**Background**

Science museums and company foyers want a host who sits among visitors: a life-size seated android of an adult woman, supplied with her sofa. A remote operator speaks and gestures through her. Our exhibition workshop will build and maintain the figures. Visitors come within arm's reach, touch her and sit down beside her.

**Goals**

- 40 driven axes for face, neck, trunk, arms and hands. The legs stay still.
- Head turn of at least 40° each way, a bow of at least 15°, and upper arms that lift at least 60° forward.
- Lids that close within 0.2 s.
- 0.2 kg carried in each hand.
- A bare wrist no more than 170 mm round.
- The operator sees through the figure's eyes.
- Sound below 45 dB(A) at 1 m while she gestures.

**Constraints**

- Five figures a year, at no more than €80,000 each to build, tooling included, control cabinet excluded.
- Figure and sofa together weigh no more than 90 kg and pass upright through a 950 mm doorway.
- The seat carries 1,000 N beside the figure. The backrest takes 560 N rearward, 680 mm above the floor, from the person sitting there.
- The figure withstands a 200 N push at shoulders or knees, and gives way to a hand.
- After a stop or a power failure she sinks to rest unaided.
- Our control cabinet stands up to 5 m away. It offers oil-free air at 0.5 MPa, 12 V DC, RS-485 and USB, and has room for valves or amplifiers.
- No hose or cable may show to a visitor standing in front or at the side.
- Indoor use, 15 to 30 °C, eight hours a day.

## Design

## What the body weighs on its joints

I split the 40 axes into 12 in the face, 4 in the neck, 4 in the trunk and 10 in each arm. My mass estimate above the waist is 20.5 kg (201 N): chest 11, arms 3 each, head and neck 3.5. It remains to be weighed.

Three cases size the frame: a full bow, an outstretched arm with 0.2 kg, and a 200 N push at the shoulders. The push gives 200 N × 0.395 m = 79 N m at the waist.

## Choices that set the layout

| Choice | Taken | Rejected, and why |
|---|---|---|
| Drive | Air cylinders and vane units | Geared motors. The arm needs only 7.7 N m at 60°/s, or 8.1 W, but forty reducers hum close to the visitor and resist a hand |
| Valves | In the cabinet | In the body: fewer tubes, but forty exhausts under the shirt, and more mass |
| Support | Steel pole through the cushion | Figure loose on foam: the hips rock at every bow |
| Waist | Bow and lean cross at one point | Two stacked forks: a second pair of 42 mm cheeks lengthens the trunk by that much |
| Shells | Printed nylon | Laminate: 14 moulds for five sets a year |

The cost limit decides the last row.

## Pole and waist

The pole is 40 × 3 mm tube. A push at the shoulders acts 677 mm above its foot: 135 N m / 3,003 mm³ = 45 MPa.

The waist cross sits 530 mm above the floor. Bow and lean each have a 40 mm cylinder, on levers of 80 and 60 mm. A crossed roller ring above the cross carries the turn.

For breathing, the chest slides 6 mm on two 12 mm rods. Two springs of 4 N/mm, compressed 14 mm at rest, carry 112 N of it.

## Arms inside a sleeve

Catalogue cylinders with screwed-on rod ends are too long here, so I have them made with short heads and built-in ball ends. The arm-raise cylinder measures 112 mm between eyes for a 40 mm stroke. Each stroke is cut to its joint's range, so the end pads are the stops on which the figure settles.

At the wrist, an 11 mm block carries both axes. Two 10 mm cylinders further up the forearm work them through push rods, which keeps the wrist slim. One twist unit, a hub in two ball bearings turned by a vane actuator, serves the neck, both upper arms and both forearms.

## Head and face

A double vane turns the head through 90°, which covers the 40° each way. Two 16 mm cylinders share nod and tilt, so their forces add. The price is that each axis has its full range only with the other near its middle.

Five small cylinders behind the face pull cords to tabs inside the silicone skin. A camera head sits in each eyeball. Its USB bridge lies on the aluminium head plate, which takes the heat.

## Need against thrust

Thrust is pressure times piston area, less the rod's area where the cylinder pulls. I rate it at 70 % for friction and valve margin. The needs rest on the estimated masses.

| Axis and pose | Need | Full / rated |
|---|---|---|
| Bow 20°, arms down | 201 N × 0.08 m = 16 N m | 551 N × 72 mm = 40 / 28 N m |
| Lean 8° | 201 N × 0.30 m × sin 8° = 8 N m | 551 N × 59 mm = 33 / 23 N m |
| Breathing, top | 201 − 64 (springs) = 137 N | 245 / 172 N |
| Arm raise 60°, elbow at its straightest (20°), 0.2 kg | 29 N × 0.23 m + 2 N × 0.52 m = 7.7 N m | 402 N × 26 mm = 10.5 / 7.3 N m |
| Elbow 20°, forearm level, 0.2 kg (pushes) | 2.2 + 0.6 = 2.8 N m | 245 N × 17 mm = 4.2 / 2.9 N m |
| Head nod 20° | 25 N × 30 mm = 0.75 N m | 181 N (two cylinders) × 18.5 mm = 3.3 / 2.3 N m |
| Head turn | skin drag, to be tested | 2.1 / 1.5 N m |

Arm twist falls short: with the arm spread 45° and the elbow at 90°, it needs 2.8 N m × sin 45° = 2.0 N m against a rated 1.5. The upper arms must get a stronger vane unit. The other axes, among them arm spread and shrug, are to be tested. A waist bearing has a static rating of 3.1 kN against the bow cylinder's 628 N, or about 1.3 kN under the 200 N push.

The arm-raise crank must grow from 30 to 34 mm: 402 N × 29 mm × 0.7 = 8.2 N m. That takes about 5 mm more stroke, and the cylinder's lower eye about 7 mm further down. It clears the need by only 6 %, so an arm must be weighed before the crank is settled. The elbow has only 4 % in hand; if the forearm proves heavier, its cylinder must grow too.

## A sofa that carries a visitor

Two loops of 40 × 20 × 2 mm box tube and two rails carry 18 mm plywood. With 1,000 N on the seat, the board bends with 121 N m between the rails. Over 400 mm of width that is 5.6 MPa.

Shared equally, the backrest load bends each 50 × 10 mm stay with 560 N × 0.44 m / 2 = 123 N m. At its bolt hole the stress is 180 MPa, so the stays are S355. Straps clamp them to the rear rail, which twists at about 48 MPa. The visitor, though, sits in front of one stay: if that took the whole load, its stress would be about 360 MPa, just past yield. So the stays must be 12 mm thick: 246 N m / 984 mm³ = 250 MPa. The rail then twists at about 83 MPa, below its shear yield of 136 MPa.

## Materials and processes for five a year

| Pieces | Material | Process and what it asks |
|---|---|---|
| Leg loops, rails, pole | S235 | Sawn, welded, powder coated |
| Back stays, leg tubes | S355, S235 | Bent, drilled |
| Pelvis plate | S235 | Laser-cut, threads in a jig |
| Waist fork and its cheeks | S235 | Milled flat parts, screwed and dowelled |
| Crosses, hubs, ring plate, cylinder brackets, elbow and wrist blocks, neck cheeks | 7075-T6 | Milled or turned; small sections in the load path |
| Arm-raise cranks and shafts, wrist pins | S235; stainless 303 | Cranks laser-cut, shafts and pins turned |
| Trunk, arm and neck frames | 6061-T6 | Laser-cut plates where flat, milled elsewhere |
| Shells, skull, jaw, hands | PA12 | Powder printed; mostly 2 mm walls, sunk screws on 3 mm floors |
| Eyes, teeth, tongue | Resin | Printed |
| Face, neck, hand and leg skins | Silicone | Cast round cores |
| Seat and back | Foam, plywood | Moulded; routed |

Actuators, bearings, shoulder screws, sensors, cameras, couplings, wig and clothes are bought.

## Eighty tubes out of sight

Two tubes per axis make 80. They enter through four 32-way couplings under the seat, rise behind the pole in sleeves up to 17 mm thick, and cross each joint in a slack loop.

A board in the back reads 21 potentiometers and 10 stroke sensors. Jaw, brows, cheeks, lips and fingers work against the skin and are set by pressure.

## Building and servicing her

1. Weld the loops and rails; fit seat board, pole, bulkhead, back stays with their board, and seat cushion.
2. Fit waist and chest slide, then legs, yoke with neck, and shoulders.
3. Mount the head frame, then the bench-built face unit, then the trunk and head shells.
4. Hang the arms, each built on the bench.
5. Pull on the skins, clamp the face cords through a window under the wig, dress her, and fit the back cushion.

The bulkhead lets down from below for access to the couplings. Dowelled cheeks are reamed with their block, so they are replaced as a pair.

## Check

| Target | Verdict |
|---|---|
| 40 axes | Met |
| Head 40°, bow 15°, arm 60° | Met in travel: 45°, 20°, 70° |
| Lids 0.2 s | To be tested; 50° at the planned 400°/s takes 0.13 s, and the delay in over 5 m of tube has to be worked out and added |
| 0.2 kg a hand | Missed at 60° with the arm stretched out: 7.7 N m against a rated 7.3, and in arm twist with the arm spread. Other poses and the grip are to be tested |
| Wrist 170 mm | Met, about 150 mm |
| Sight through the eyes | A camera in each; with the cabinet 5 m away, the USB line is longer than the usual limit of 5 m and is to be tested; the stretch up to the seat alone uses that up, so it must be an active extension cable |
| 45 dB(A) | To be tested |
| €80,000 | Not costed; printed shells, laser-cut plates and the shared twist unit serve it. Made-to-order cylinders work against it |
| 90 kg | 79.5 kg estimated; to be weighed |
| 950 mm doorway | Met, 850 mm |
| Seat and back loads | Seat: 5.6 MPa, where birch plywood bears over 30 MPa; joints to be tested. Back: missed if one stay takes the whole load |
| 200 N push | Pole 45 MPa, leg tube 75 MPa, against a yield of 235 MPa; the waist cylinders' end pads see about 1.3 kN and are to be tested |
| Gives way; sinks to rest | Air yields, and restrictors in the cabinet let it bleed; for a power failure, the bleed valve must open without current; to be tested |
| Hoses hidden | Met on figure and sofa; the lines from the couplings to the cabinet have to leave to the rear |
| Eight hours a day, 15 to 30 °C | To be tested |

Weak spots that stay open:

- Both arms held out at full bow need about 36 N m, above the rated 28. The control must not combine them; that lock is still to be written.
- There are no brakes, so she slumps whenever the air is off.
- With nobody seated, a rearward push of about 330 N at the top of the back would tip the sofa: 330 N × 0.77 m = 254 N m. The brief's 200 N at the shoulders stays below that, at 200 N × 0.925 m = 185 N m. Its 560 N comes from a sitter, and about 440 N of weight on the seat, 0.29 m ahead of the rear glides, is enough to hold it: (560 N × 0.68 m − 254 N m) / 0.29 m. The buyer must be asked whether the sofa can be fixed to the floor.

One is the buyer's to accept: only about 270 mm of seat is free beside the skirt, a perch, not a full place. The doorway allows 100 mm more at most: will the buyer take a perch?

The thicker stays, the longer arm-raise cranks with their cylinders, the stronger arm-twist units, and the camera line's extension are not drawn yet in the model that follows; the stays add about 0.7 kg. Sofa, arms and camera line are not released before they are, and the sofa not before the buyer is heard on the seat and on fixing it to the floor.

design.py (build123d, millimetres) builds the pieces and their assembly, and ends with product, the parts list, where each made piece names the folder of its shop programs. Its other words: bodies: what moves as one, the first standing still; joins: how the copies of a body hold; joints: a tree, each at 0 in the pose drawn; loops: pins that close a linkage; springs: their two ends; cables: drawn only; order: each copy with the way it comes from, and how far; show: about six seconds of the product at work; slings: cloth or cord fast to two bodies; bends: pressed aside as the other moves; yearly: how many are made in a year; spec: the ratings, loads, sizes and flows of such a product; drives: what moves each axis; tools: tool points with their payload; tolerances: datums, sizes and fits that matter, by piece. Part 1 of 5:

FILE: design.py
"""A seated android with 40 air-driven axes, on its sofa."""

import math
from bisect import bisect
from collections import defaultdict, namedtuple
from contextlib import contextmanager
from functools import cache
from itertools import product as pairs

from build123d import *


# Sofa
SOFA_W, SOFA_FRONT, SEAT_BACK, SOFA_REAR = 850, -314, 165, 319
SOFA_UNDER, SEAT_Z, BACK_Z, BACK_LEAN = 212, 412, 772, 5.5
TUBE_W, TUBE_H, TUBE_WALL = 40, 20, 2
LOOP_X, LOOP_FRONT, LOOP_REAR, LOOP_TOP, LOOP_RAKE = 398, -306, 312, 222, 12
GLIDE_D, GLIDE_H = 22, 6
PLY = 18

# Skeleton. In each link's frame X is the figure's left, Y its back, and a limb hangs along -Z.
SIT_X, SIT_Y, SIT_TURN = 50, -40, 14
WAIST_Z, RING_Z = 530, 48  # waist cross above the floor, slewing ring above the cross
CHEST_Y, CHEST_Z = 30, 395  # shoulder line from the waist cross
COLLAR_X, COLLAR_L = 40, 122
UPPER_ARM, ARM_TWIST, ELBOW_BACK = 262, 138, 15
FOREARM, FOREARM_TWIST, PALM_L = 235, 36, 88
NECK_Z, NECK_L, HEAD_Z = 45, 95, 43  # chest to neck root, on to the turn, on to the head cross
EYE_Y, EYE_Z, EYE_X, EYE_R = -76, 58, 31.5, 13  # eye centres from the head cross
JAW_Y, JAW_Z = 60, -33  # from the eyes
HIP_X, THIGH_L, THIGH_Z, SHIN_L = 112, 412, 434.5, 375
LEG_IN, LEG_ROLL, SHIN_OUT = 7, 4, 3

LEAN, BOW, TURN = 1, 0, 17
NECK_BOW, HEAD_TURN, HEAD_NOD, HEAD_TILT = 7, -21, -7, 0
Arm = namedtuple("Arm", "lift spread twist elbow roll bend side")
ARM_POSE = {1: Arm(12, 6, 26, 53, 42, 21, 0), -1: Arm(-5, 6, 15, 78, 4, 21, 0)}
SIDES = {1: "left", -1: "right"}

X, Y, Z = Vector(1, 0, 0), Vector(0, 1, 0), Vector(0, 0, 1)
SOFA = Location()
PELVIS = Pos(SIT_X, SIT_Y, 0) * Rot(0, 0, SIT_TURN)
WAIST = PELVIS * Pos(0, 0, WAIST_Z)
WAIST_CROSS = WAIST * Rot(0, LEAN, 0)
WAIST_FORK = WAIST_CROSS * Rot(BOW, 0, 0)
SPINE = WAIST_FORK * Rot(0, 0, TURN)
CHEST = SPINE * Pos(0, CHEST_Y, CHEST_Z)
NECK = CHEST * Pos(0, 0, NECK_Z) * Rot(NECK_BOW, 0, 0)
NECK_FORK = NECK * Pos(0, 0, NECK_L + HEAD_Z) * Rot(0, 0, HEAD_TURN)
HEAD_CROSS = NECK_FORK * Rot(HEAD_NOD, 0, 0)
HEAD = HEAD_CROSS * Rot(0, HEAD_TILT, 0)
FACE = HEAD * Pos(0, EYE_Y, EYE_Z)
Limb = namedtuple("Limb", "collar shoulder upper lower elbow forearm wrist hand")


def limb(s):
    """The frames of one arm, from the collar joint to the hand; s is 1 on the left and -1 on the right."""
    pose = ARM_POSE[s]
    collar = CHEST * Pos(s * COLLAR_X, 0, 0)
    shoulder = collar * Pos(s * COLLAR_L, 0, 0) * Rot(-pose.lift, 0, 0)
    upper = shoulder * Rot(0, -s * pose.spread, 0)
    lower = upper * Rot(0, 0, -s * pose.twist)
    elbow = lower * Pos(0, ELBOW_BACK, -UPPER_ARM) * Rot(-pose.elbow, 0, 0)
    forearm = elbow * Rot(0, 0, s * pose.roll)
    wrist = forearm * Pos(0, 0, -FOREARM) * Rot(-pose.bend, 0, 0)
    return Limb(collar, shoulder, upper, lower, elbow, forearm, wrist, wrist * Rot(0, -s * pose.side, 0))


ARM = {s: limb(s) for s in SIDES}
HIP = {s: PELVIS * Pos(s * HIP_X, 0, THIGH_Z) * Rot(0, 0, -s * LEG_IN) for s in SIDES}
SHIN_AT = Rot(0, LEG_ROLL, 0) * Pos(0, -THIGH_L, 0) * Rot(-SHIN_OUT, 0, 0)


# ---------------------------------------------------------------- Features


def sin(a):
    return math.sin(math.radians(a))


def cos(a):
    return math.cos(math.radians(a))


def point(place, at=(0, 0, 0)):
    return (place * Pos(*at)).position


def way(place, along):
    return point(place, along) - place.position


def frame(at, z, x=None):
    return Plane(Vector(at), x_dir=x, z_dir=z).location


def circle_of(count, d, first=0):
    return [(d / 2 * cos(first + 360 * k / count), d / 2 * sin(first + 360 * k / count)) for k in range(count)]


def four(x, y):
    return list(pairs((x, -x), (y, -y)))


def outline(*corners):
    """A face, counter-clockwise through (u, v): a corner, (u, v, -r): a corner rounded by r, (u, v, r): a lobe of radius r about that point."""
    spots = [(Vector(c[0], c[1]), c[2] if len(c) > 2 else 0) for c in corners]
    normals = []
    for (a, ra), (b, rb) in zip(spots, spots[1:] + spots[:1]):
        turn = math.atan2(b.Y - a.Y, b.X - a.X) - math.acos((max(ra, 0) - max(rb, 0)) / (b - a).length)
        normals.append(Vector(math.cos(turn), math.sin(turn)))
    arcs = []
    for k, (at, r) in enumerate(spots):
        before, after = normals[k - 1], normals[k]
        turn = math.degrees(math.atan2(before.cross(after).Z, before.dot(after)))
        turn = turn % 360 if r > 0 else turn
        middle = before.rotate(Axis.Z, turn / 2)
        if r < 0:
            r = math.copysign(r, turn)
            at = at - middle * (r / cos(turn / 2))
        arcs.append([at + n * r for n in (before, middle, after)])
    edges = []
    for arc, following in zip(arcs, arcs[1:] + arcs[:1]):
        if (arc[0] - arc[2]).length > 1e-6:
            edges.append(Edge.make_three_point_arc(*arc))
        if (arc[2] - following[0]).length > 1e-6:
            edges.append(Edge.make_line(arc[2], following[0]))
    return Face(Wire(edges))


def both_sides(*corners):
    """A right half, bottom to top, and its mirror image."""
    return [*corners, *[(-c[0], *c[1:]) for c in reversed(corners) if c[0]]]


def panel(u0, u1, v0, v1, r=0):
    return outline((u0, v0, -r), (u1, v0, -r), (u1, v1, -r), (u0, v1, -r))


SKETCH_PLANES = {"X": Plane.YZ, "Y": Plane.XZ, "Z": Plane.XY}


def prism(axis, start, end, sketch, mode=Mode.ADD):
    """Extrudes a sketch from start to end along an axis. Its coordinates are y, z along X; x, z along Y; x, y along Z."""
    along = {"X": X, "Y": Y, "Z": Z}[axis]
    return extrude(Pos(along * min(start, end)) * (SKETCH_PLANES[axis] * sketch), abs(end - start), dir=along, mode=mode)


def turned(profile, place=Location(), mode=Mode.ADD):
    """Revolves a closed profile of (radius, z) about Z of the place."""
    section = place * (Plane.XZ * Face(Wire.make_polygon([Vector(r, z) for r, z in profile])))
    return revolve(section, Axis(place.position, way(place, Z)), mode=mode)


def boss(at, along, d, length, mode=Mode.ADD):
    add(Solid.make_cylinder(d / 2, length, Plane(Vector(at), z_dir=along)), mode=mode)


def bore(at, along, d, depth):
    boss(at, along, d, depth, Mode.SUBTRACT)


PITCH = {2: 0.4, 2.5: 0.45, 3: 0.5, 4: 0.7, 5: 0.8, 6: 1, 8: 1.25, 10: 1.5}
CLEAR = {2: 2.4, 2.5: 2.9, 3: 3.4, 4: 4.5, 5: 5.5, 6: 6.6, 8: 9, 10: 11}
HEAD_D = {2: 3.8, 2.5: 4.5, 3: 5.5, 4: 7, 5: 8.5, 6: 10, 8: 13}
KEY = {2: 1.5, 2.5: 2, 3: 2.5, 4: 3, 5: 4, 6: 5, 8: 6}
LEAD = 0.4  # lead-in of seats, spigots and shaft ends


def tapped(at, along, m, depth):
    """A blind thread, with the tap drill running on below it."""
    core, run = (m - PITCH[m]) / 2, depth + 2.5 * PITCH[m]
    turned([(0, 0), (m / 2, 0), (m / 2, depth), (core, depth), (core, run), (0, run + 0.6 * core)], frame(at, along), Mode.SUBTRACT)


def counterbored(at, along, m, depth, sunk):
    bore(at, along, CLEAR[m], depth)
    bore(at, along, HEAD_D[m] + 1, sunk)


def dowel_hole(at, along, d, depth):
    """Blind and reamed, with the drill's point below it."""
    turned([(0, 0), (d / 2, 0), (d / 2, depth), (0, depth + 0.3 * d)], frame(at, along), Mode.SUBTRACT)


def seat(at, along, d, depth):
    """A reamed seat with its lead-in."""
    turned([(0, 0), (d / 2 + LEAD, 0), (d / 2, LEAD), (d / 2, depth), (0, depth)], frame(at, along), Mode.SUBTRACT)


# ---------------------------------------------------------------- Sculpted forms


def row_at(rows, x):
    """The row at x, on curves that pass through the given rows and never overshoot them."""
    rows = rows if rows[0][0] < rows[-1][0] else rows[::-1]
    k = min(max(bisect([r[0] for r in rows], x) - 1, 0), len(rows) - 2)
    h = rows[k + 1][0] - rows[k][0]
    t = min(max((x - rows[k][0]) / h, 0), 1)

    def slope(j, i):
        p, q = ((rows[n + 1][i] - rows[n][i]) / (rows[n + 1][0] - rows[n][0]) for n in (max(j - 1, 0), min(j, len(rows) - 2)))
        return 2 * p * q / (p + q) if p * q > 0 else 0

    return [(1 + 2 * t) * (1 - t) ** 2 * rows[k][i] + t * (1 - t) ** 2 * h * slope(k, i) + t * t * (3 - 2 * t) * rows[k + 1][i] + t * t * (t - 1) * h * slope(k + 1, i) for i in range(1, len(rows[0]))]


def steps(*marks):
    """Values from mark to mark: start, count, next, count, next ..."""
    return [a + (b - a) * k / n for a, n, b in zip(marks[::2], marks[1::2], marks[2::2]) for k in range(n)] + [marks[-1]]


def around(*marks):
    """Angles all round, from the back over the right side to the front and on, given for one side."""
    half = steps(*marks)
    return [-a for a in half[:0:-1]] + half[:-1]


def oval(a, wide, front, back, n=2, middle=None):
    """The point of a section at angle a from the front. n: 2 is an ellipse, 3 is fuller."""
    middle = (front + back) / 2 if middle is None else middle
    r = (abs(sin(a)) ** n + abs(cos(a)) ** n) ** (-1 / n)
    return Vector(wide * r * sin(a), middle - r * cos(a) * (middle - front if cos(a) > 0 else back - middle))


def bump(u, v=0):
    return math.exp(-u * u - v * v)


def ramp(x, start, end):
    t = min(max((x - start) / (end - start), 0), 1)
    return t * t * (3 - 2 * t)


def swell(rings, by):
    """Rings moved out along the surface's normal, by a number or by a function of ring and point number. Rings run counter-clockwise about the way they follow each other."""
    last = len(rings) - 1
    return [[p + ((ring[(j + 1) % len(ring)] - p).normalized() + (p - ring[j - 1]).normalized()).cross(rings[min(i + 1, last)][j] - rings[max(i - 1, 0)][j]).normalized() * (by(i, j) if callable(by) else by) for j, p in enumerate(ring)] for i, ring in enumerate(rings)]


def hoop(ring):
    return Edge.make_spline(ring, periodic=True, parameters=list(range(len(ring) + 1)))


def lofted(rings, ruled=False):
    """A solid through rings; the first and the last are flat. Hollows that no one sees are ruled from ring to ring."""
    return Solid.make_loft([Wire([hoop(r)]) for r in rings], ruled)


def sheet(outer, inner, closed=False, hidden=False):
    """The wall between two lofts, open at both ends, or closed by flat caps at the last rings."""
    runs = [pair for rings in (outer, inner) for pair in zip(rings, rings[1:])] if hidden else (outer, inner)
    sides = [face for rings in runs for face in Shell.make_loft([Wire([hoop(r)]) for r in rings], hidden or rings is inner).faces()]
    rims = [Face.make_surface_from_curves(hoop(outer[0]), hoop(inner[0]))]
    rims += [Face(Wire([hoop(r[-1])])) for r in (outer, inner)] if closed else [Face.make_surface_from_curves(hoop(outer[-1]), hoop(inner[-1]))]
    return Solid(Shell(sides + rims)).fix()


def rings_of(rows, heights, angles, less=0):
    """Level rings through rows of (z, half width, front, back, n), less a wall."""
    out = []
    for z in heights:
        (wide, front, back, n), below, above = (row_at(rows, z + dz) for dz in (0, -1, 1))
        wall = [less * min(math.hypot(1, (b - a) / 2), 3.5) for a, b in zip(below[:3], above)]
        out.append([oval(a, wide - wall[0], front + wall[1], back - wall[2], n) + Z * z for a in angles])
    return out


def strand(rows, count=18, across=X, less=0, points=10, relief=None, ruled=False):
    """A round-ended body along rows of (x, y, z, half width, half thickness), less a wall."""
    table = [(0, *rows[0])]
    for before, r in zip(rows, rows[1:]):
        table.append((table[-1][0] + math.dist(before[:3], r[:3]), *r))
    length, caps = table[-1][0], [min(r[3:]) - less for r in (rows[0], rows[-1])]
    rings = []
    for t in steps(0, count, 1):
        run = -0.96 * caps[0] + (length + 0.96 * sum(caps)) * (t - 0.72 * sin(360 * t) / math.tau)
        on = min(max(run, 0), length)
        *at, wide, thick = row_at(table, on)
        along = (Vector(row_at(table, on + length / 8)[:3]) - Vector(row_at(table, on - length / 8)[:3])).normalized()
        up, size = along.cross(across).normalized(), math.sqrt(1 - ((run - on) / caps[run > 0]) ** 2)
        rings.append([Vector(at) + along * (run - on) + (up.cross(along) * (wide - less) * cos(a) + up * (thick - less) * sin(a)) * size * (relief(on / length, a) if relief else 1) for a in steps(0, points, 360)[:-1]])
    return lofted(rings, ruled)


# ---------------------------------------------------------------- Head: skin, skull and hair, about the middle between the eye centres

SKIN, SKULL, CLOTH, SHELL = 2.2, 2, 1.5, 2  # walls
LIE, STRETCH = 0.1, 0.1  # the gap under cloth, and how far a skin is stretched over its form
LID_IN, LID_OUT, SOCKET_R, LID_SKIN_R = 13.3, 14.3, 14.6, 15.9
MOUTH_Z, MOUTH_W = -66, 23
HEAD_ROWS = [  # z, half width, front, back, fullness in front, widest at
    (-128, 46, 30, 124, 2, 77), (-124, 46, 30, 124, 2, 77), (-118, 46, 27, 124, 2, 77), (-113, 46, 18, 124, 1.85, 76), (-110, 46, 2, 124, 1.65, 75), (-106, 48.5, -11, 124, 1.62, 72), (-100, 51, -17.5, 124, 1.66, 69),
    (-92, 53, -19.5, 125, 1.76, 65), (-80, 56.5, -21, 126, 1.9, 59), (-66, 60.5, -24.5, 129, 2.05, 55), (-54, 63.5, -24.5, 132, 2.2, 52), (-40, 66, -22, 137, 2.5, 48), (-20, 69, -20.5, 146, 2.75, 50),
    (0, 69.5, -20, 153, 2.7, 55), (20, 70, -22.5, 156, 2.65, 60), (40, 71, -21.5, 156, 2.55, 64), (60, 68.5, -17, 152, 2.4, 67), (80, 60, -6, 142, 2.25, 68), (95, 46, 11, 126, 2.1, 68), (104, 30, 30, 106, 2, 68), (108, 15, 49, 87, 2, 68),
]
NOSE_ROWS = [  # z, height over the face, half width
    (-47, 0, 6), (-44, 3, 6.5), (-41.5, 9, 8), (-38, 15, 9.5), (-33, 17.5, 10.5), (-26, 15, 10), (-16, 10, 9), (-6, 4.5, 8), (4, 1.2, 8), (14, 0, 9),
]
NOSTRIL = [(7.5, -26.5, -42.4, 2.8), (5.2, -30.5, -40.4, 2.1)]  # x, y, z, half width
JAW_LINE = [(-20, -112), (10, -105), (35, -92), (55, -73), (68, -48), (110, -40)]  # y, z
BROW_LINE = [(14, 18, 1), (22, 20.5, 1.6), (33, 22.5, 1.5), (44, 21.5, 1.1), (53, 16.5, 0.7)]  # x, z, half height
EYE_OPENING = [(-13, -1.8), (-8, 2.6), (-1, 4.6), (7, 3.8), (13.5, 0.6), (8, -3.6), (0, -4.8), (-7, -3.8)]
FACE_ANGLES = around(0, 12, 17, 12, 42, 5, 70, 7, 180)
FACE_HEIGHTS = steps(-128, 2, -117, 6, -106, 6, -82, 14, -56, 3, -48, 9, -30, 4, -16, 14, 16, 4, 36, 4, 80, 3, 100, 3, 108)
SKULL_ANGLES = around(0, 9, 42, 5, 70, 7, 180)
SKULL_HEIGHTS = steps(-128, 2, -117, 5, -106, 4, -88, 10, -25, 8, 25, 5, 80, 3, 100, 2, 106)


def head_point(a, z):
    wide, front, back, n, middle = row_at(HEAD_ROWS, z)
    p = oval(a, wide, front, back, n if abs(a) < 90 else 2.1, middle)
    under_jaw = ramp(row_at(JAW_LINE, p.Y)[0] - z, -6, 12) * ramp(z, -122, -98) * ramp(p.Y, 112, 70)
    return Vector(p.X * (1 - 0.1 * under_jaw), p.Y, z)


def bone_relief(x, z):
    """How far the face stands forward of the plain head: eye sockets, cheeks and chin."""
    x = abs(x)
    sockets = 7.5 * bump((x - 19) / 8.5, z / 10.5) + 6 * bump((x - 44) / 11, z / 10) + 1.5 * bump((x - 31) / 14, (z + 1) / 12)
    return 3 * bump((x - 38) / 17, (z + 30) / 17) + 3.5 * bump(x / 17, (z + 96) / 9) - sockets


def flesh_relief(x, z):
    """Nose, nostrils' wings and lips."""
    x = abs(x)
    high, wide = row_at(NOSE_ROWS, z)
    nose = max(high * bump(x / wide), 0) + 5.5 * math.exp(-((((x - 12.5) / 4.8) ** 2 + ((z + 36.5) / 5) ** 2) ** 1.3))
    full, line = max(1 - (x / (MOUTH_W + 2)) ** 2, 0), z - MOUTH_Z - 0.8 * (x / MOUTH_W) ** 2
    bow = 1 - 0.15 * bump(x / 3)
    lips = full * (4.2 * bump((line - 4.2 * bow * full ** 0.5) / (1.8 + 2.4 * full)) + 4.6 * bump((line + 5.2 * full ** 0.5) / (2 + 3 * full)) - 1.6 * bump(line / 1.5))
    return nose + lips + 2 * bump(x / 12, (z + 54) / 7) - 0.7 * bump(x / 2.5, (z + 53) / 5) - 0.8 * bump((x - MOUTH_W - 1) / 3.5, line / 3.5)


def face_point(a, z, flesh=True):
    p = head_point(a, z)
    if abs(a) >= 90:
        return p
    y = p.Y - (bone_relief(p.X, z) + flesh * flesh_relief(p.X, z)) * ramp(abs(a), 88, 55)
    off = LID_SKIN_R ** 2 - (abs(p.X) - EYE_X) ** 2 - z * z
    if flesh and off > 0:
        lid = -math.sqrt(off)
        y = min(y, lid) - max(2.5 - abs(y - lid), 0) ** 2 / 10
    return Vector(p.X, y, z)


def on_face(x, z, flesh=True):
    """The point of the skin in front of x, z."""
    low, high = 0, 89
    while high - low > 0.01:
        a = (low + high) / 2
        low, high = (a, high) if head_point(a, z).X < abs(x) else (low, a)
    return face_point(math.copysign(a, x), z, flesh)


@cache
def under_skin(depth):
    """The head without nose and lips, at a depth under the skin."""
    rings = swell([[face_point(a, z, False) for a in SKULL_ANGLES] for z in SKULL_HEIGHTS], -depth)
    for k, z in ((0, SKULL_HEIGHTS[0] - depth), (-1, SKULL_HEIGHTS[-1] - depth)):
        rings[k] = [Vector(p.X, p.Y, z) for p in rings[k]]
    return lofted(rings)


def ear(s):
    with BuildPart() as part:
        add(strand([(0, -3, -17, 7, 3.5), (0, 1, -6, 12, 4), (0, 3, 8, 15.5, 4.5), (0, 3, 17, 12, 4)], 12, Y))
        add(strand([(-s * 6, -3, -10, 6, 6), (-s * 7, -3, 9, 8, 7)], 10, Y))
        add(strand([(s * 4.5, -3, -7, 5, 4), (s * 4.5, 0, 0, 7, 4.5), (s * 5.2, 4, 9, 10, 3.2), (s * 5.2, 4, 14, 8, 3)], 12, Y), mode=Mode.SUBTRACT)
    return Pos(s * 72, 72, -16) * Rot(-12, s * 7, -s * 24) * part.part


@cache
def face_form():
    """The outside of the face skin."""
    with BuildPart() as part:
        add(lofted([[face_point(a, z) for a in FACE_ANGLES] for z in FACE_HEIGHTS]))
        for s in SIDES:
            add(ear(s))
            add(strand([(s * x, y, z, wide, 2) for x, y, z, wide in NOSTRIL], 10, points=8), mode=Mode.SUBTRACT)
    return part.part


def face_openings():
    """The eyes' openings and the slit of the mouth."""
    eyes = [Face(Wire([Edge.make_spline([Vector(s * (EYE_X + x), -30, z) for x, z in line]) for line in (EYE_OPENING[:5], EYE_OPENING[4:] + EYE_OPENING[:1])])) for s in SIDES]
    lips = [[Vector(x, -40, MOUTH_Z + 0.8 * (x / MOUTH_W) ** 2 + gap * (1.3 - 0.3 * (x / MOUTH_W) ** 2)) for x in (-MOUTH_W, 0, MOUTH_W)] for gap in (0.4, -0.4)]
    mouth = Face(Wire([*(Edge.make_three_point_arc(*line) for line in lips), *(Edge.make_line(lips[0][k], lips[1][k]) for k in (0, 2))]))
    return [Solid.extrude(f, Y * 35) for f in (*eyes, mouth)]


def hatch(start):
    """The opening at the back, under the wig, that lets the skin over the skull."""
    return Solid.extrude(Pos(0, start, 0) * (Plane.XZ * panel(-45, 45, -35, 70, 30)), Y * (220 - start))


def eye_sockets():
    return [Pos(s * EYE_X, 0, 0) * Rot(90, 0, 90) * Solid.make_sphere(SOCKET_R) for s in SIDES]


SKIN_ANCHORS = {"brows lift": ((25, 29), (-25, 29), (41, 29), (-41, 29)), "brows knit": ((12.5, 28), (-12.5, 28)), "lips widen": ((37, -66), (-37, -66)), "left cheek": ((31, -53),), "right cheek": ((-31, -53),)}
PAD_D, PAD_T, TAB_D, TAB_T, ANCHOR_EYE = 11, 3.2, 10, 0.6, 1.8  # each cord pulls on a mesh tab, bonded to a thick pad of the skin


def anchor_place(x, z):
    """On the flat face of a pad inside the skin."""
    out = (on_face(x + 2, z, False) - on_face(x - 2, z, False)).cross(on_face(x, z + 2, False) - on_face(x, z - 2, False)).normalized()
    return frame(on_face(x, z, False) - out * PAD_T, -out)


@cache
def make_skin_anchor():
    with BuildPart() as part:
        turned([(0, 0), (TAB_D / 2, 0), (TAB_D / 2, TAB_T), (1.25, TAB_T), (1.25, ANCHOR_EYE + 1), (0, ANCHOR_EYE + 1)])
        bore((-2, 0, ANCHOR_EYE), X, 0.8, 4)
    return part.part


@cache
def face_core():
    """The inside of the face skin."""
    with BuildPart() as part:
        add(under_skin(SKIN))
        for x, z in sum(SKIN_ANCHORS.values(), ()):
            turned([(0, 0), (PAD_D / 2 - 0.3, 0), (PAD_D / 2 + 0.5, -PAD_T), (0, -PAD_T)], anchor_place(x, z), Mode.SUBTRACT)
        add(eye_sockets())
    return part.part


@cache
def make_face_skin():
    with BuildPart() as part:
        add(face_form())
        add(face_core(), mode=Mode.SUBTRACT)
        add(face_openings(), mode=Mode.SUBTRACT)
        add(hatch(80), mode=Mode.SUBTRACT)
    return part.part


@cache
def make_brow(s):
    with BuildPart() as part:
        add(strand([(*(on_face(s * x, z) - Y * 0.1), high, 0.8) for x, z, high in BROW_LINE], 16, Z, points=8))
    return part.part


@cache
def make_lashes(s):
    with BuildPart() as part:
        prism("X", s * (EYE_X - 3), s * (EYE_X + 4), outline((-15, 4.9), (-12, 6.8), (-12, 7.5), (-15, 5.6)))  # their roots reach through the skin to the bail's bead
        add(eye_sockets(), mode=Mode.SUBTRACT)
        add(strand([(*(on_face(s * (EYE_X + x), z + 0.8) - Y * 0.3), 0.6, 0.9) for x, z in EYE_OPENING[:5]], 16, Z, points=8))
    return part.part


# ---------------------------------------------------------------- Shirt, about the middle of the shoulder line

SHIRT_ROWS = [  # z, half width, front, back, fullness
    (-312, 119, -130, 59, 2.5), (-296, 119, -130, 59, 2.5), (-278, 124, -145, 62, 2.5), (-258, 129, -157, 66, 2.5), (-215, 127, -156, 68, 2.5), (-165, 125, -148, 72, 2.6), (-125, 128, -138, 80, 2.7), (-90, 146, -124, 87, 2.7),
    (-50, 158, -102, 90, 2.6), (-10, 168, -81, 87, 2.5), (18, 170, -72, 78, 2.5), (36, 158, -66, 70, 2.4), (52, 122, -62, 63, 2.3), (68, 84, -60, 56, 2.1), (82, 62, -58, 50, 2),
]
SHIRT_FOLDS = [  # on the front: from x, z to x, z, height, width
    (-140, -10, -55, -125, 6, 13), (-118, -95, -45, -215, 7, 13), (-118, -190, -60, -262, 6, 10), (-95, 25, -35, -70, 3, 11), (138, -15, 62, -130, 5, 13), (112, -110, 50, -235, 7, 13), (116, -200, 78, -262, 5, 10), (-30, -200, -22, -270, 4, 9), (28, -205, 24, -270, 4, 9),
]
BUTTON_Z, BUTTON_D, PLACKET_W = (-35, -102, -170, -240), 11, 28
SHIRT_ANGLES = around(0, 2, 4.5, 3, 8, 15, 80, 8, 180)
SHIRT_HEIGHTS = steps(-312, 9, -258, 2, -238, 14, 0, 10, 82)
COLLAR_EDGE = [(0, 74, 80), (12, 58, 82), (27, 20, 87), (42, 44, 94), (70, 66, 103), (110, 69, 112), (180, 62, 116)]  # angle, z of its edge, z of its fold
COLLAR_R, COLLAR_Y, NECK_FOOT = 53, -7, 56


def folded(x, z):
    high = 0
    for x0, z0, x1, z1, tall, wide in SHIRT_FOLDS:
        run = Vector(x1 - x0, z1 - z0)
        t = Vector(x - x0, z - z0).dot(run) / run.length ** 2
        high += tall * bump(Vector(x - x0, z - z0).cross(run).Z / run.length / wide) * ramp(t, -0.1, 0.35) * ramp(t, 1.15, 0.7)
    return high + 1.6 * ramp(abs(x), PLACKET_W / 2 + 2, PLACKET_W / 2 - 2) * ramp(z, -290, -275)


def shirt_point(a, z):
    p = oval(a, *row_at(SHIRT_ROWS, z))
    gathers = 2.5 * (1 + sin(14 * a)) * bump((z + 262) / 16) * ramp(abs(a), 80, 60)
    return p + Vector(sin(a), -cos(a)) * ((folded(p.X, z) + gathers) * ramp(abs(a), 88, 65)) + Z * z


def on_shirt(x, z):
    low, high = -89, 89
    while high - low > 0.01:
        a = (low + high) / 2
        low, high = (a, high) if shirt_point(a, z).X < x else (low, a)
    return shirt_point(a, z)


@cache
def shirt_form():
    return lofted([[shirt_point(a, z) for a in SHIRT_ANGLES] for z in SHIRT_HEIGHTS])


@cache
def under_shirt(depth):
    """The trunk without the shirt's folds, at a depth under it."""
    return lofted(rings_of(SHIRT_ROWS, steps(-320 - depth, 9, -258, 2, -234, 12, 0, 9, 82 - depth), around(0, 14, 180), depth))


def collar_form():
    rings = [[] for _ in range(7)]
    for a in around(0, 12, 54, 10, 180):
        edge, fold = row_at(COLLAR_EDGE, abs(a))
        out = Vector(sin(a), -cos(a))
        lying = next(out * r for r in range(COLLAR_R, 200) if not inside_shirt(out * r + Y * COLLAR_Y, edge)) + out * 3 + Z * edge
        top = out * (COLLAR_R + 3) + Z * fold
        for ring, p in zip(rings, (out * 30, lying - out * 12 - Z * 9, lying - out * 3 - Z * 2.5, lying + out + Z * 1.5, (lying + top) / 2 + out * 3.5 + Z, top, out * 30 + Z * 120)):
            ring.append(p + Y * COLLAR_Y)
    return lofted(rings, ruled=True)


def inside_shirt(p, z):
    wide, front, back, n = row_at(SHIRT_ROWS, z)
    return abs(p.X / wide) ** n + abs((2 * p.Y - front - back) / (back - front)) ** n < 1


UPPER_SLEEVE_ROWS = [  # z from the shoulder, half width, front, back, fullness, outward shift
    (-210, 40, -36, 66, 2.6, 0), (-150, 40, -36, 66, 2.6, 0), (-105, 48, -44, 65, 2.4, 5), (-62, 49, -48, 67, 2.4, 7), (-38, 49, -49, 62, 2.3, 5), (0, 49, -47, 48, 2.2, 0), (22, 41, -39, 40, 2.1, -6), (34, 24, -24, 25, 2, -16), (38, 9, -8, 10, 2, -22),
]
LOWER_SLEEVE_ROWS = [(-214, 29.5, -25, 22, 2.3), (-172, 31, -27, 26, 2.3), (-166, 35, -31, 31, 2.3), (-120, 38.5, -35, 39, 2.2), (-62, 40, -38, 42, 2.2)]  # z from the elbow
SLEEVE_SEAM, SLEEVE_ANGLES = -195, around(0, 14, 180)


@cache
def sleeve_rings(s):
    """The sleeve from the cuff up to the seam, and from the seam up to the shoulder, in the chest's frame."""
    pose, arm = ARM_POSE[s], Limb(*(CHEST.inverse() * f for f in ARM[s]))

    def above(a, z):
        *row, out = row_at(UPPER_SLEEVE_ROWS, z)
        twist = s * pose.twist * ramp(z, -40, -135)
        return point(arm.upper * Rot(0, 0, -twist), oval(a + twist, *row) + X * s * out + Z * z)

    def below(a, z):
        roll = s * pose.roll * ramp(z, -62, -150)
        return point(arm.elbow * Rot(0, 0, roll), oval(a + s * pose.twist - roll, *row_at(LOWER_SLEEVE_ROWS, z)) + Z * z)

    def bend(a, t):
        start, end, reach = below(a, -70), above(a, SLEEVE_SEAM), (below(a, -70) - above(a, SLEEVE_SEAM)).length * 0.42
        knots = (start, start + way(arm.elbow, Z) * reach, end - way(arm.lower, Z) * reach, end)
        return sum((p * (w * t ** k * (1 - t) ** (3 - k)) for k, (p, w) in enumerate(zip(knots, (1, 3, 3, 1)))), Vector())

    forearm, upper = steps(-214, 10, -154, 10, -70), steps(SLEEVE_SEAM, 3, SLEEVE_SEAM + 24, 10, -10, 3, 22, 4, 38)
    rings = [[below(a, z) for a in SLEEVE_ANGLES] for z in forearm] + [[bend(a, k / 8) for a in SLEEVE_ANGLES] for k in range(1, 8)]
    rings += [[above(a, z) for a in SLEEVE_ANGLES] for z in upper]
    seam = len(rings) - len(upper)

    def crease(i, j):
        a = s * SLEEVE_ANGLES[j]
        crook = 1.7 * (1 + sin(62 * i + 170 * sin(a + 30) + 70 * sin(2 * a))) * ramp(i, 8, 15) * ramp(i, seam, seam - 2)
        return crook * (1 - 0.8 * bump(a / 50, (i - 24) / 6)) + 1.8 * (1 + sin(4 * a + 28 * i)) * ramp(i, seam + 1, seam + 5) * ramp(i, seam + 16, seam + 12)

    knobs = [(point(arm.lower, (-40, ELBOW_BACK, 6 - UPPER_ARM)), 14), (point(arm.lower, (36, ELBOW_BACK, -UPPER_ARM)), 3.5), (point(arm.elbow, (4, 14, 32)), 17)]  # the elbow's sensor, screw and lever
    rings = swell(rings, lambda i, j: sum(high * bump((rings[i][j] - at).length / 32) for at, high in knobs))
    outer, inner = swell(rings, crease), swell(rings, -CLOTH)
    outer[seam], inner[seam], outer[-1] = rings[seam], flat(inner[seam]), rings[-1]
    inner[-1] = [p - way(arm.upper, Z) * CLOTH for p in rings[-1]]
    return (outer[:seam + 1], inner[:seam + 1]), (outer[seam:], inner[seam:])


@cache
def make_upper_sleeve(s):
    with BuildPart() as part:
        add(sheet(*sleeve_rings(s)[1], closed=True))
        add(shirt_form(), mode=Mode.SUBTRACT)
    return part.part


@cache
def make_lower_sleeve(s):
    with BuildPart() as part:
        add(sheet(*sleeve_rings(s)[0]))
        cuff = CHEST.inverse() * ARM[s].forearm
        boss(point(cuff, (s * 29.3, 0, -196)), way(cuff, X * s), 9, 2.6)  # cuff button
    return part.part


GUARD, HEM, HEM_T, SHOULDER_PAD, PAD_LAP = 2, 8, 0.8, 5, 12


@cache
def make_elbow_guard(s):
    """A padded tube under the sleeve; its hems are tucked into the shells of forearm and upper arm."""
    arm, lining = Limb(*(CHEST.inverse() * f for f in ARM[s])), sleeve_rings(s)[0][1][-9:]
    upper = arm.lower * Pos(0, ELBOW_BACK, 0)

    def hem(ring, link, rows, z, depth):
        (wide, front, back, n), less = row_at(rows, z), CLOTH + LIE + SHELL + depth
        angles = [math.degrees(math.atan2(p.X / wide, p.Y / front)) for p in (point(link.inverse(), p) for p in ring)]
        return [point(link, oval(a, wide - less, front + less, back - less, n) + Z * z) for a in angles]

    walls = [[
        *(hem(lining[0], arm.forearm, FOREARM_SHELL_ROWS, FOREARM_SHELL_TOP + z, LIE + k * HEM_T) for z in (-HEM, 0.3)),
        *swell(lining, -0.8 - k * GUARD)[1:-1],
        *(hem(lining[-1], upper, UPPER_SHELL_ROWS, UPPER_SHELL_FOOT + z, LIE + k * HEM_T) for z in (-0.3, HEM)),
    ] for k in (0, 1)]
    with BuildPart() as part:
        add(sheet(*walls, hidden=True))
        for link, z in ((arm.forearm, max(FOREARM_SHELL_SCREWS)), (upper, min(UPPER_SHELL_SCREWS))):  # notches for the shells' screw bosses
            bore(point(link, (-50, 0, z)), way(link, X), HEAD_D[3] + 5, 100)
    return part.part


def neck_point(a, z):
    """In the face's frame; under the head's last ring the neck runs down into the collar."""
    top = HEAD_ROWS[0][0]
    if z >= top:
        return head_point(a, z)
    high, low = head_point(a, top), neck_foot(a)
    p = high + (low - high) * ramp(z, top + (low.Z - top) * 0.2, low.Z)
    return Vector(p.X, p.Y, z)


def neck_foot(a):
    return point(TO_FACE, ((COLLAR_R - 1.5) * sin(a + HEAD_TURN), COLLAR_Y - (COLLAR_R - 1.5) * cos(a + HEAD_TURN), NECK_FOOT + 8 * (1 - cos(a + HEAD_TURN))))


def neck_rings(out=0):
    top, middle = HEAD_ROWS[0][0], Y * HEAD_ROWS[0][5]
    rings = [[neck_point(a, top + (neck_foot(a).Z - top) * (1 - t)) for a in around(0, 10, 180)] for t in steps(0, 8, 1)]
    return [[p + (Vector(p.X, p.Y) - middle).normalized() * out for p in ring] for ring in rings]


def neck_room():
    """In the chest's frame."""
    return TO_FACE.inverse() * lofted(neck_rings(0.2))


@cache
def make_shirt():
    with BuildPart() as part:
        add(shirt_form())
        add(collar_form())
        add(under_shirt(CLOTH), mode=Mode.SUBTRACT)
        bore((0, COLLAR_Y, 45), Z, 2 * COLLAR_R, 100)
        add(neck_room(), mode=Mode.SUBTRACT)
        for z in BUTTON_Z:
            out = (on_shirt(0, z + 3) - on_shirt(0, z - 3)).cross(-X).normalized()
            boss(on_shirt(0, z) - out, out, BUTTON_D, 3.2)
        for s in SIDES:  # arm holes
            add(lofted(sleeve_rings(s)[1][1]), mode=Mode.SUBTRACT)
    body = max(part.solids(), key=lambda solid: solid.volume)
    return Solid(Shell([face for half in body.shell().split(Plane.XZ, Keep.ALL) for face in half.faces()]))  # front and back meet at the side and shoulder seams


def flat(ring):
    middle = sum(ring, Vector()) / len(ring)
    normal = sum(((a - middle).cross(b - middle) for a, b in zip(ring, ring[1:] + ring[:1])), Vector()).normalized()
    return [p - normal * (p - middle).dot(normal) for p in ring]


BADGE_W, BADGE_H, BADGE_X, BADGE_Z = 92, 60, 84, -82


def badge_place():
    """On the left breast, tangent to the cloth."""
    at = on_shirt(BADGE_X, BADGE_Z)
    out = (on_shirt(BADGE_X + 30, BADGE_Z) - on_shirt(BADGE_X - 30, BADGE_Z)).cross(on_shirt(BADGE_X, BADGE_Z + 22) - on_shirt(BADGE_X, BADGE_Z - 22)).normalized()
    proud = max((on_shirt(BADGE_X + x, BADGE_Z + z) - at).dot(out) for x, z in pairs(range(-36, 37, 9), range(-24, 25, 8)))
    return frame(at + out * proud, out, Z.cross(out)) * Rot(0, 0, -14)


@cache
def make_badge():
    with BuildPart() as part:
        prism("Z", 0, 2, panel(-BADGE_W / 2, BADGE_W / 2, -BADGE_H / 2, BADGE_H / 2, 3))
    return part.part


# ---------------------------------------------------------------- Scarf and wig, about the middle between the eyes

TO_FACE = FACE.inverse() * CHEST
SCARF_TOP = [(0, -119), (40, -116), (80, -104), (130, -94), (180, -92)]  # angle, z
SCARF_FOOT, SCARF_DIP = -140, 16  # it dips into the collar's opening
SCARF_KNOT = [(6, 56, 19, 11, 8), (7, 42, 21, 18, 13), (6, 27, 18, 14, 10)]  # on the shirt: x, z, height over it, half width, half thickness
SCARF_BOW = [  # two loops and two tails of pleated silk: x, z, height over the shirt, half width
    [(2, 38, 19, 9), (-20, 16, 18, 22), (-40, -6, 16, 29), (-54, -24, 14, 12)],
    [(12, 42, 20, 9), (36, 44, 26, 20), (56, 34, 26, 25), (73, 21, 24, 9)],
    [(5, 34, 15, 9), (-1, 2, 9, 20), (-7, -26, 6, 20), (-10, -46, 4, 9)],
    [(11, 34, 17, 8), (20, 0, 22, 16), (19, -45, 14, 18), (16, -102, 3.5, 11)],
]
SILK = 1.8


def over_shirt(x, z, high):
    out = (on_shirt(x + 4, z) - on_shirt(x - 4, z)).cross(on_shirt(x, z + 4) - on_shirt(x, z - 4)).normalized()
    return point(TO_FACE, on_shirt(x, z) + out * high)


def ribbon(rows):
    table = [(k, *over_shirt(*r[:3]), r[3]) for k, r in enumerate(rows)]
    along = (Vector(table[-1][1:4]) - Vector(table[0][1:4])).normalized()
    side = (Vector(table[-1][1:4]) - over_shirt(*rows[-1][:2], 0)).cross(along).normalized()
    rings = [row_at(table, t) for t in steps(0, 9, len(rows) - 1)]
    return lofted([[Vector(at) + side * wide * cos(a) + along.cross(side) * (SILK * sin(a) + 0.17 * wide * cos(380 * cos(a))) for a in steps(90, 32, 450)[:-1]] for *at, wide in rings])


@cache
def make_scarf():
    angles, rises = around(0, 16, 180), steps(0, 10, 1)
    spans = [(SCARF_FOOT - SCARF_DIP * bump((a + HEAD_TURN) / 42), row_at(SCARF_TOP, abs(a))[0]) for a in angles]
    neck = [[neck_point(a, foot + (top - foot) * t) for a, (foot, top) in zip(angles, spans)] for t in rises]
    with BuildPart() as part:
        add(sheet(swell(neck, lambda i, j: 2 + ramp(i, 0, 2) * ramp(i, 10.5, 8) * (1.4 + 1.1 * sin(95 * i + 120 * sin(angles[j] + 40)))), swell(neck, 0)))
        add(strand([(*point(TO_FACE, (-8, -68, 105)), 10, 3), (*point(TO_FACE, (0, -74, 92)), 13, 6), (*over_shirt(10, 66, 16), 9, 6)], 12, way(TO_FACE, X)))
        add(strand([(*over_shirt(*r[:3]), *r[3:]) for r in SCARF_KNOT], 14, way(TO_FACE, X), points=16, relief=lambda t, a: 1 + 0.12 * sin(5 * a + 90 * t) * abs(sin(a))))
        for rows in SCARF_BOW:
            add(ribbon(rows))
    return part.part


HAIRLINE = [(-180, -78), (-140, -66), (-120, -34), (-111, 9), (-94, 15), (-83, -4), (-72, 12), (-59, 46), (-42, 70), (-20, 80), (5, 80), (30, 73), (52, 48), (70, 12), (83, -4), (94, 15), (111, 9), (120, -34), (140, -66), (180, -78)]
HAIR_DEPTH = [(0, 12), (45, 12), (80, 8), (115, 8), (150, 11), (180, 13)]  # angle, thickness
HAIR_PARTING, HAIR_TOP, HAIR_LAYER = -30, 13, 2.5
BRAID = [(74, 24, 176, 18, 14), (82, 6, 132, 19, 15), (94, -30, 96, 17, 13), (100, -60, 52, 14, 10), (103, -73, 11, 7, 6), (105, -88, -17, 11, 6), (107, -101.5, -39, 5, 4)]  # in the chest's frame
NAPE_PLAIT = [(-128, 14, 7, 7), (-134, -18, 9, 9), (-152, -44, 11, 12), (-182, -52, 14, 13)]  # angle, z, half width, half thickness


def over_scalp(a, z, wide, thick):
    a = (a + 180) % 360 - 180
    out = (head_point(a + 1, z) - head_point(a - 1, z)).cross(head_point(a, z + 1) - head_point(a, z - 1)).normalized()
    return (*(head_point(a, z) + out * (1.2 * wide + 1)), wide, thick)


def plaited(crossings, until=1.1):
    return lambda t, a: 1 + 0.17 * ramp(t, until, until - 0.06) * sin(360 * crossings * t + 90 * cos(a) + 150 * cos(a) ** 2)


@cache
def make_wig():
    angles, rises = [(a + 180) % 360 - 180 for a in steps(0, 96, 360)[:-1]], [0, 0.03, 0.08, 0.16, 0.27, 0.4, 0.53, 0.66, 0.78, 0.89, 1]
    top = HEAD_ROWS[-1][0]
    scalp = [[head_point(a, top - (top - row_at(HAIRLINE, a)[0]) * (1 - t) ** 1.6) for a in angles] for t in rises]

    def depth(i, j):
        a, t = angles[j], rises[i]
        full = row_at(HAIR_DEPTH, abs(a))[0] * (1 - t * t) + HAIR_TOP * t * t
        locks = (1.1 * sin(19 * a + 420 * t * sin(a - HAIR_PARTING)) + 0.7 * sin(7 * a) - 5 * bump((a - HAIR_PARTING) / 5)) * (1 - t ** 3)
        return 1.5 + (full + locks - 1.5) * min(t / 0.2, 1) ** 0.6

    outer, inner = swell(scalp, depth), swell(scalp, lambda i, j: 0.1 if i < 2 else max(depth(i, j) - HAIR_LAYER, 0.1))
    outer[-1], inner[-1] = ([Vector(p.X, p.Y, top + dz) for p in ring] for ring, dz in ((outer[-1], HAIR_TOP), (inner[-1], HAIR_TOP - HAIR_LAYER)))
    outer.append([Vector(p.X / 4, 68 + (p.Y - 68) / 4, top + HAIR_TOP + 1.5) for p in outer[-1]])
    with BuildPart() as part:
        add(sheet(outer, inner, closed=True))
        add(strand([over_scalp(*r) for r in NAPE_PLAIT], 36, Y, points=12, relief=plaited(4)))
    return part.part


@cache
def make_braid():
    """From behind the left ear over the shoulder; the hair lies loosely round a hollow."""
    rows = [over_scalp(132, -22, 11, 10), *((*point(TO_FACE, r[:3]), *r[3:]) for r in BRAID)]
    with BuildPart() as part:
        add(strand(rows, 72, points=12, relief=plaited(8, 0.74)))
        add(strand(rows, 60, less=2, points=12, relief=plaited(8, 0.74), ruled=True), mode=Mode.SUBTRACT)
        bore(rows[1][:3], way(TO_FACE, Y - X), 3, 30)
    return part.part


# ---------------------------------------------------------------- Skirt, in the pelvis's frame

WAISTBAND = (122, -102.5, 92, 2.5)  # half width, front, back, fullness
BAND_TOP, BAND_FOOT = 630, 604
SKIRT_SEAMS = [  # angle at the waistband, then five points down to the hem
    (-180, (0, 116, 586), (0, 134, 545), (0, 140, 495), (0, 142, 452), (0, 146, 414)),
    (-140, (-100, 92, 586), (-136, 110, 545), (-160, 124, 495), (-164, 126, 452), (-158, 122, 414)),
    (-100, (-146, 18, 586), (-178, 22, 542), (-196, 24, 492), (-200, 24, 450), (-197, 22, 414)),
    (-74, (-142, -46, 582), (-175, -66, 538), (-189, -86, 488), (-196, -100, 446), (-204, -114, 414)),
    (-56, (-124, -90, 578), (-168, -145, 524), (-190, -186, 458), (-210, -210, 422), (-222, -238, 384)),
    (-43, (-100, -116, 572), (-150, -208, 522), (-180, -252, 448), (-196, -266, 390), (-200, -266, 330)),
    (-30, (-74, -136, 566), (-126, -284, 516), (-146, -332, 445), (-154, -342, 365), (-156, -340, 290)),
    (-17, (-46, -148, 562), (-88, -340, 527), (-108, -432, 478), (-116, -448, 385), (-114, -448, 292)),
    (-5, (-15, -153, 560), (-36, -352, 526), (-48, -458, 482), (-46, -472, 390), (-44, -476, 300)),
    (6, (17, -153, 560), (34, -352, 526), (44, -458, 482), (46, -474, 390), (48, -478, 304)),
    (18, (48, -148, 562), (86, -342, 526), (104, -440, 480), (122, -462, 388), (140, -482, 300)),
    (31, (76, -136, 558), (122, -294, 510), (154, -388, 444), (186, -428, 372), (208, -452, 300)),
    (44, (102, -116, 560), (148, -226, 506), (196, -322, 448), (222, -362, 380), (240, -390, 312)),
    (57, (122, -90, 568), (162, -158, 512), (198, -236, 460), (218, -286, 422), (230, -336, 398)),
    (75, (142, -46, 582), (174, -72, 538), (192, -100, 488), (204, -122, 446), (218, -142, 414)),
    (100, (146, 18, 586), (172, 22, 542), (183, 22, 492), (188, 22, 450), (196, 22, 414)),
    (140, (100, 92, 586), (130, 108, 545), (142, 114, 495), (145, 117, 452), (149, 120, 414)),
]
PLEATS, SEAT_EDGE_R = 22, 30


def curve_at(points, t, closed=False):
    """A smooth curve through points, at t from 0 to their last number."""
    k = min(int(t), len(points) - 2 + closed)
    a, b, c, d = (points[n % len(points) if closed else min(max(n, 0), len(points) - 1)] for n in range(k - 1, k + 3))
    t -= k
    return b + ((c - a) + ((a * 2 - b * 5 + c * 4 - d) + (d - a + (b - c) * 3) * t) * t) * (t / 2)


def off_the_seat(p):
    """Cloth lies on the cushion, not in it."""
    q = point(PELVIS, p)
    core = Vector(q.X, max(q.Y, SOFA_FRONT + SEAT_EDGE_R), min(q.Z, SEAT_Z - SEAT_EDGE_R))
    reach = SEAT_EDGE_R + CLOTH + 0.6
    return p if (q - core).length > reach else point(PELVIS.inverse(), core + (q - core).normalized() * reach)


@cache
def make_skirt():
    spots, runs = steps(0, 6 * PLEATS, len(SKIRT_SEAMS))[:-1], steps(6, 20, 2, 7, 1, 4, 0)
    waist = PELVIS.inverse() * SPINE
    seams = [[(k, *p) for k, p in enumerate([*(point(waist, oval(a - TURN * ramp(abs(a), 200, 0), *WAISTBAND) + Z * (z - WAIST_Z)) for z in (BAND_TOP, BAND_FOOT)), *rest])] for a, *rest in SKIRT_SEAMS]
    angles = [Vector(a, 0) for a, *_ in SKIRT_SEAMS]
    table = [(k, a.X) for k, a in enumerate([*angles, Vector(180, 0)])]
    band = lambda z: [point(waist, oval((a := row_at(table, u)[0]) - TURN * ramp(abs(a), 200, 0), *WAISTBAND) + Z * (z - WAIST_Z)) for u in spots]
    draped = lambda v: [curve_at([Vector(row_at(seam, v)) for seam in seams], u, True) for u in spots]
    gathered = [a - b for a, b in zip(band(BAND_FOOT), draped(1))]
    rings = [band(BAND_TOP + (BAND_FOOT - BAND_TOP) * v) if v <= 1 else [off_the_seat(p + pull * ramp(v, 2.5, 1)) for p, pull in zip(draped(v), gathered)] for v in runs]

    def pleat(i, j):
        u, v = spots[j], runs[i]
        phase = 60 * j + 50 * sin(67 * u) + 26 * v * sin(95 * u)
        pressed = (1 + sin(phase + 35 * cos(phase))) * ramp(v, 1, 2.2) * (1 - 0.85 * ramp(v, 2.6, 4.2) * bump((u - 8.5) / 3.2)) * (3.6 - 1.6 * bump((u - 8.2) / 2.2))
        hanging = 5.5 * (1 + sin(200 * u + 30 * v)) * ramp(v, 4, 6) * bump((u - 8.8) / 4.2)
        swags = 4 * (1 + sin(300 * v + 75 * u)) * bump((u - 6) / 1.4, (v - 4) / 0.9)
        return pressed + hanging + swags

    rings = swell(rings, pleat)
    rings = [[off_the_seat(p) for p in ring] for ring in rings]
    rings[0] = [p - Z * (p.Z - SEAT_Z) * ramp(p.Y, 30, 90) for p in rings[0]]  # the hem stands on the seat behind the hips
    with BuildPart() as part:
        add(sheet(rings, swell(rings, -CLOTH)))
    return part.part


# ---------------------------------------------------------------- Hands, about the wrist: the palm faces +Y, the left thumb lies toward -X

HAND_SKIN, KNUCKLE_Y = 1.8, -3
HAND_ROWS = [(-101, 33, -4.5, 3.5, 2.6), (-97, 37.5, -9.5, 7.5, 2.9), (-88, 39.5, -12.5, 11.5, 3), (-72, 40, -13.5, 13, 2.9), (-48, 38, -15.5, 14.5, 2.6), (-24, 32.5, -19, 15.5, 2.5), (-4, 26.5, -20.5, 15.5, 2.6), (12, 25.5, -21, 16.5, 2.5), (31, 27.3, -22.8, 19.8, 2.3)]
FINGERS = [(-28, 76, -4, 8.6), (-9.3, 82, -0.5, 8.7), (9.3, 76, 3, 8.3), (27.5, 59, 7.5, 7.6)]  # x, length from the knuckle, splay, radius
FINGER_CURL = (7, 20, 29)
NAIL_L, NAIL_T, NAIL_PROUD = 13, 2.6, 0.6
THUMB = [(-14, 2, -20, 11, 11), (-31, 7, -44, 13.5, 12.5), (-43, 15, -70, 10.3, 9.8), (-47, 22, -88, 9.5, 8.6), (-48, 27, -100, 8, 6.8)]


def finger_rows(x, length, splay, r):
    at = Vector(x, -1.5, -PALM_L)
    rows = [(x, -1, -PALM_L + 9, r - 0.6, r), (*at, r, r + 0.3)]
    for share, curl, size in zip((0.47, 0.31, 0.17), FINGER_CURL, (0.96, 0.85, 0.74)):
        at += Vector(sin(splay) * cos(curl), sin(curl), -cos(splay) * cos(curl)) * length * share
        rows.append((*at, r * size, r * size * (size + 0.05)))
    return rows


def palm_form(less, past=0):
    """The wrist runs on into the line of the forearm."""
    rings = rings_of(HAND_ROWS, steps(-101 + less, 4, -88, 7, -14, 6, HAND_ROWS[-1][0] + past), around(0, 10, 180), less)
    return lofted([[p.rotate(Axis.X, ARM_POSE[1].bend * ramp(p.Z, -16, 30)) for p in ring] for ring in rings])


def nail(rows):
    """A plate that stands a little over the back of a digit's last joint."""
    (*a, _, thick_a), (*b, wide, thick_b) = rows[-2:]
    along = (Vector(b) - Vector(a)).normalized()
    up = X.cross(along).normalized() * -1
    ends = [Vector(b) + along * run + up * (thick_b + (thick_a - thick_b) * -run / math.dist(a, b) + NAIL_PROUD - NAIL_T) for run in (-NAIL_L / 2, 0)]
    return strand([(*at, 0.7 * wide, NAIL_T) for at in ends], 10, points=8)


@cache
def hand_form(less):
    """The left hand, less a wall."""
    with BuildPart() as part:
        add(palm_form(less, less))
        for rows in (*(finger_rows(*f) for f in FINGERS), THUMB):
            add(strand(rows, 18, less=less, points=8))
            if not less:
                add(nail(rows))
    return part.part


def handed(s):
    """Turns the left piece into the right one."""
    if s < 0:
        mirror(about=Plane.YZ, mode=Mode.REPLACE)


@cache
def make_hand_skin(s):
    with BuildPart() as part:
        add(hand_form(0))
        add(hand_form(HAND_SKIN), mode=Mode.SUBTRACT)
        handed(s)
    return part.part


# ---------------------------------------------------------------- Lower legs and feet, about the knee

LEG_SKIN = 2.5
SHIN_ROWS = [(-345, 29, -33, 31, 2.1), (-310, 30, -33, 33, 2.1), (-260, 37, -37, 42, 2.1), (-200, 46, -42, 55, 2.1), (-140, 52, -45, 64, 2.1), (-90, 53, -46, 66, 2.1)]
SOCK_TOP, ANKLE_Z = -288, -345

SHOE_ROWS = [(-178, 12, -4, 24, 2.4), (-168, 27, -10, 34, 2.6), (-140, 39, -16, 44, 2.8), (-100, 43, -22, 55, 2.8), (-50, 44, -28, 74, 2.7), (0, 39, -30, 86, 2.8), (34, 35, -26, 84, 2.8), (52, 20, -14, 66, 2.4)]  # y, half width, under, top


def shin_form(less, low, high, ruled=False):
    return lofted(rings_of(SHIN_ROWS, steps(low, 10, high), around(0, 8, 180), less), ruled)


@cache
def make_leg_skin():
    with BuildPart() as part:
        add(shin_form(0, ANKLE_Z, -90))
        add(shin_form(LEG_SKIN, ANKLE_Z - 1, -89), mode=Mode.SUBTRACT)
    return part.part


@cache
def make_sock():
    heights = steps(ANKLE_Z, 4, SOCK_TOP - 22, 6, SOCK_TOP)
    leg = rings_of(SHIN_ROWS, heights, around(0, 8, 180))
    with BuildPart() as part:
        add(sheet(swell(leg, lambda i, j: 1.8 + 3 * bump((heights[i] - SOCK_TOP + 11) / 7)), swell(leg, -STRETCH)))
    return part.part


def foot_form(less):
    rings = rings_of(SHOE_ROWS, steps(SHOE_ROWS[0][0] + less, 4, -150, 8, 30, 4, SHOE_ROWS[-1][0] - less), around(0, 8, 180), less)
    return lofted([[Vector(p.X, p.Z, p.Y) for p in ring] for ring in rings])


# ---------------------------------------------------------------- Sofa cushions

COVER, SEAM_H, SEAM_W = 1, 1, 2.4


@cache
def seat_form(less):
    with BuildPart() as part:
        prism("X", less - SOFA_W / 2, SOFA_W / 2 - less, outline((SOFA_FRONT + less, SOFA_UNDER), (SEAT_BACK - less, SOFA_UNDER), (SEAT_BACK - less, SEAT_Z - less), (SOFA_FRONT + less, SEAT_Z - less, less - SEAT_EDGE_R)))
        ends = [e for e in part.edges() if abs(e.center().X) > SOFA_W / 2 - 2 and e.center().Z > SOFA_UNDER + 2 and e.center().Y < SEAT_BACK - 2]
        fillet(ends, 22 - less)
    return part.part


def back_y(z):
    """The rear face of the back."""
    return SOFA_REAR + (z - SOFA_UNDER) * math.tan(math.radians(BACK_LEAN))


@cache
def back_form(less):
    top, front = BACK_Z - less, SEAT_BACK + less
    with BuildPart() as part:
        prism("X", less - SOFA_W / 2, SOFA_W / 2 - less, outline((front, SOFA_UNDER), (SOFA_REAR - less, SOFA_UNDER), (back_y(top) - less, top, less - 22), (back_y(BACK_Z) - 82 + less, top, less - 34), (front + 38, 575, -700), (front, SEAT_Z - 10, -60)))
        fillet([e for e in part.edges() if abs(e.center().X) > SOFA_W / 2 - 2 and e.center().Z > SOFA_UNDER + 2], 16 - less)
    return part.part


AIR = 0.5  # MPa at the valves
Pivot = namedtuple("Pivot", "d head head_h key m thread cheek gap tab")
PIVOTS = {  # a bearing in each cheek of a fork, on an ISO 7379 shoulder screw
    12: Pivot(12, 18, 8, 6, 10, 16, 12, 2.5, 22),
    8: Pivot(8, 13, 5.5, 4, 6, 11, 8, 0.5, 19),
    6: Pivot(6, 10, 4.5, 3, 5, 9.5, 6, 0.5, 15),
    4: Pivot(4, 7, 3, 2.5, 3, 7, 4, 0.5, 0),
}
Bearing = namedtuple("Bearing", "name d od flange wide")
BEARINGS = {  # flanged ball bearings with extended inner ring, by pivot or shaft
    12: Bearing("F6201", 12, 32, 35, 10),  # C0 3.1 kN: one of them takes the bow cylinder's 628 N along its axis
    8: Bearing("F688", 8, 16, 18, 5),
    6: Bearing("F686", 6, 13, 15, 5),
    4: Bearing("F684", 4, 9, 10.3, 4),
    "raise": Bearing("F6801", 12, 21, 23, 5),
    "twist": Bearing("F6001", 12, 28, 30.5, 8),  # C0 2.4 kN, in pairs 10.5 apart: 25 N m
}
PROUD = 1.5  # the inner ring, with its shim, stands this far out of the cheek
SHIM, END_FLOAT, SHIM_D = 0.25, 0.05, {12: 18, 8: 14, 6: 12, 4: 8}  # DIN 988: picked from 0.1 to 0.5 at assembly, to leave this float under each screw's head
SEAT_PRESS, BUSH_PRESS = 0.01, 0.04  # bearing seats are reamed under size (M7), and flange and screw head keep each ring in; plain bushes are sold over size
Eye = namedtuple("Eye", "m ball od wide half neck")
Bore = namedtuple("Bore", "od rod tail dead nose eye port grams")
BORES = {
    6: Bore(8, 3, 6, 14, 9, Eye(2, 5.2, 7, 2.2, 3, 3.6), 2, 9),
    10: Bore(12, 4, 8, 20, 14, Eye(2, 5.2, 7, 2.2, 3, 3.6), 2, 26),
    16: Bore(19, 5, 10, 22, 18, Eye(4, 8.5, 12, 3.6, 7, 5.6), 3, 85),
    20: Bore(25, 8, 14, 24, 24, Eye(5, 11, 16, 6, 8, 7.5), 3, 170),
    25: Bore(30, 10, 15, 26, 26, Eye(6, 12.7, 18, 6.5, 9, 9), 3, 260),
    32: Bore(37, 12, 16, 28, 28, Eye(6, 12.7, 18, 6.5, 9, 9), 3, 360),
    40: Bore(46, 14, 20, 34, 36, Eye(8, 16, 23, 9, 11, 12), 4, 680),
}
# The cylinders are made to order, with short heads and built-in rod ends: ISO 6432 ones would not fit inside a woman's limbs.
# Each stroke is cut to its joint's range, so the cylinder's urethane end pads are the joint's stops.
Ram = namedtuple("Ram", "bore stroke ports longer sensor", defaults=(0, None))  # ports, sensor: their angles about the barrel; longer: rod extension
CYLINDERS = {
    "Lean": Ram(40, 17, 0, 4.6), "Bow": Ram(40, 36, 0, 5), "Turn": Ram(25, 30, 0), "Shrug": Ram(32, 10, 0, 7), "Reach": Ram(20, 20, 0, 1), "Raise": Ram(32, 40, 90),
    "Spread": Ram(32, 22, 180, 8.1), "Elbow": Ram(25, 42, 0, 3.3), "Wrist": Ram(10, 13, 0, 31, 90), "Finger": Ram(10, 10, 0, 2), "Neck": Ram(20, 14, 90, 14), "Head": Ram(16, 21, 0, 25.5),
    "Jaw": Ram(10, 7, 90, 5), "Upper lid": Ram(6, 10, 0, 5.6, 90), "Lower lid": Ram(6, 3, 0, 9.1, 90), "Eye tilt": Ram(6, 20, 0, 0, 90), "Eye pan": Ram(6, 25, 0, 0, -90), "Converge": Ram(6, 5, 0, 28, -90),
}
PULLERS = {"Brow lift": (6, 8), "Brow knit": (6, 5), "Cheek": (10, 10), "Lip widen": (6, 8), "Lip purse": (6, 6)}  # nose-mounted: bore, stroke
PULLER_NOSE, PULLER_OUT = 8, 7
PORT_H, WASHER_T = 5, 1.6
INSERT_D, INSERT_L, TEE_NUT_D = 3, 6, 7.5
SENSOR_W, SENSOR_H, SENSOR_OVER = 3.6, 2.4, 9  # a stroke sensor is this much longer than the stroke
COUPLING_L, CAMERA_LEAD = 12, (3.5, 4.5)
VANE_D, VANE_L, VANE_SHAFT, VANE_FLAT, VANE_HOLES, VANE_CAN = 42, 40, 6, 2.5, four(17, 7), 10
VANE_PILOT_D, VANE_PILOT_H = 31, 1.5
VANE_TORQUE = 1.05  # N m for each vane: a chamber of 32 x 26 round a rotor of 12 gives 1.43, and its seals take a quarter
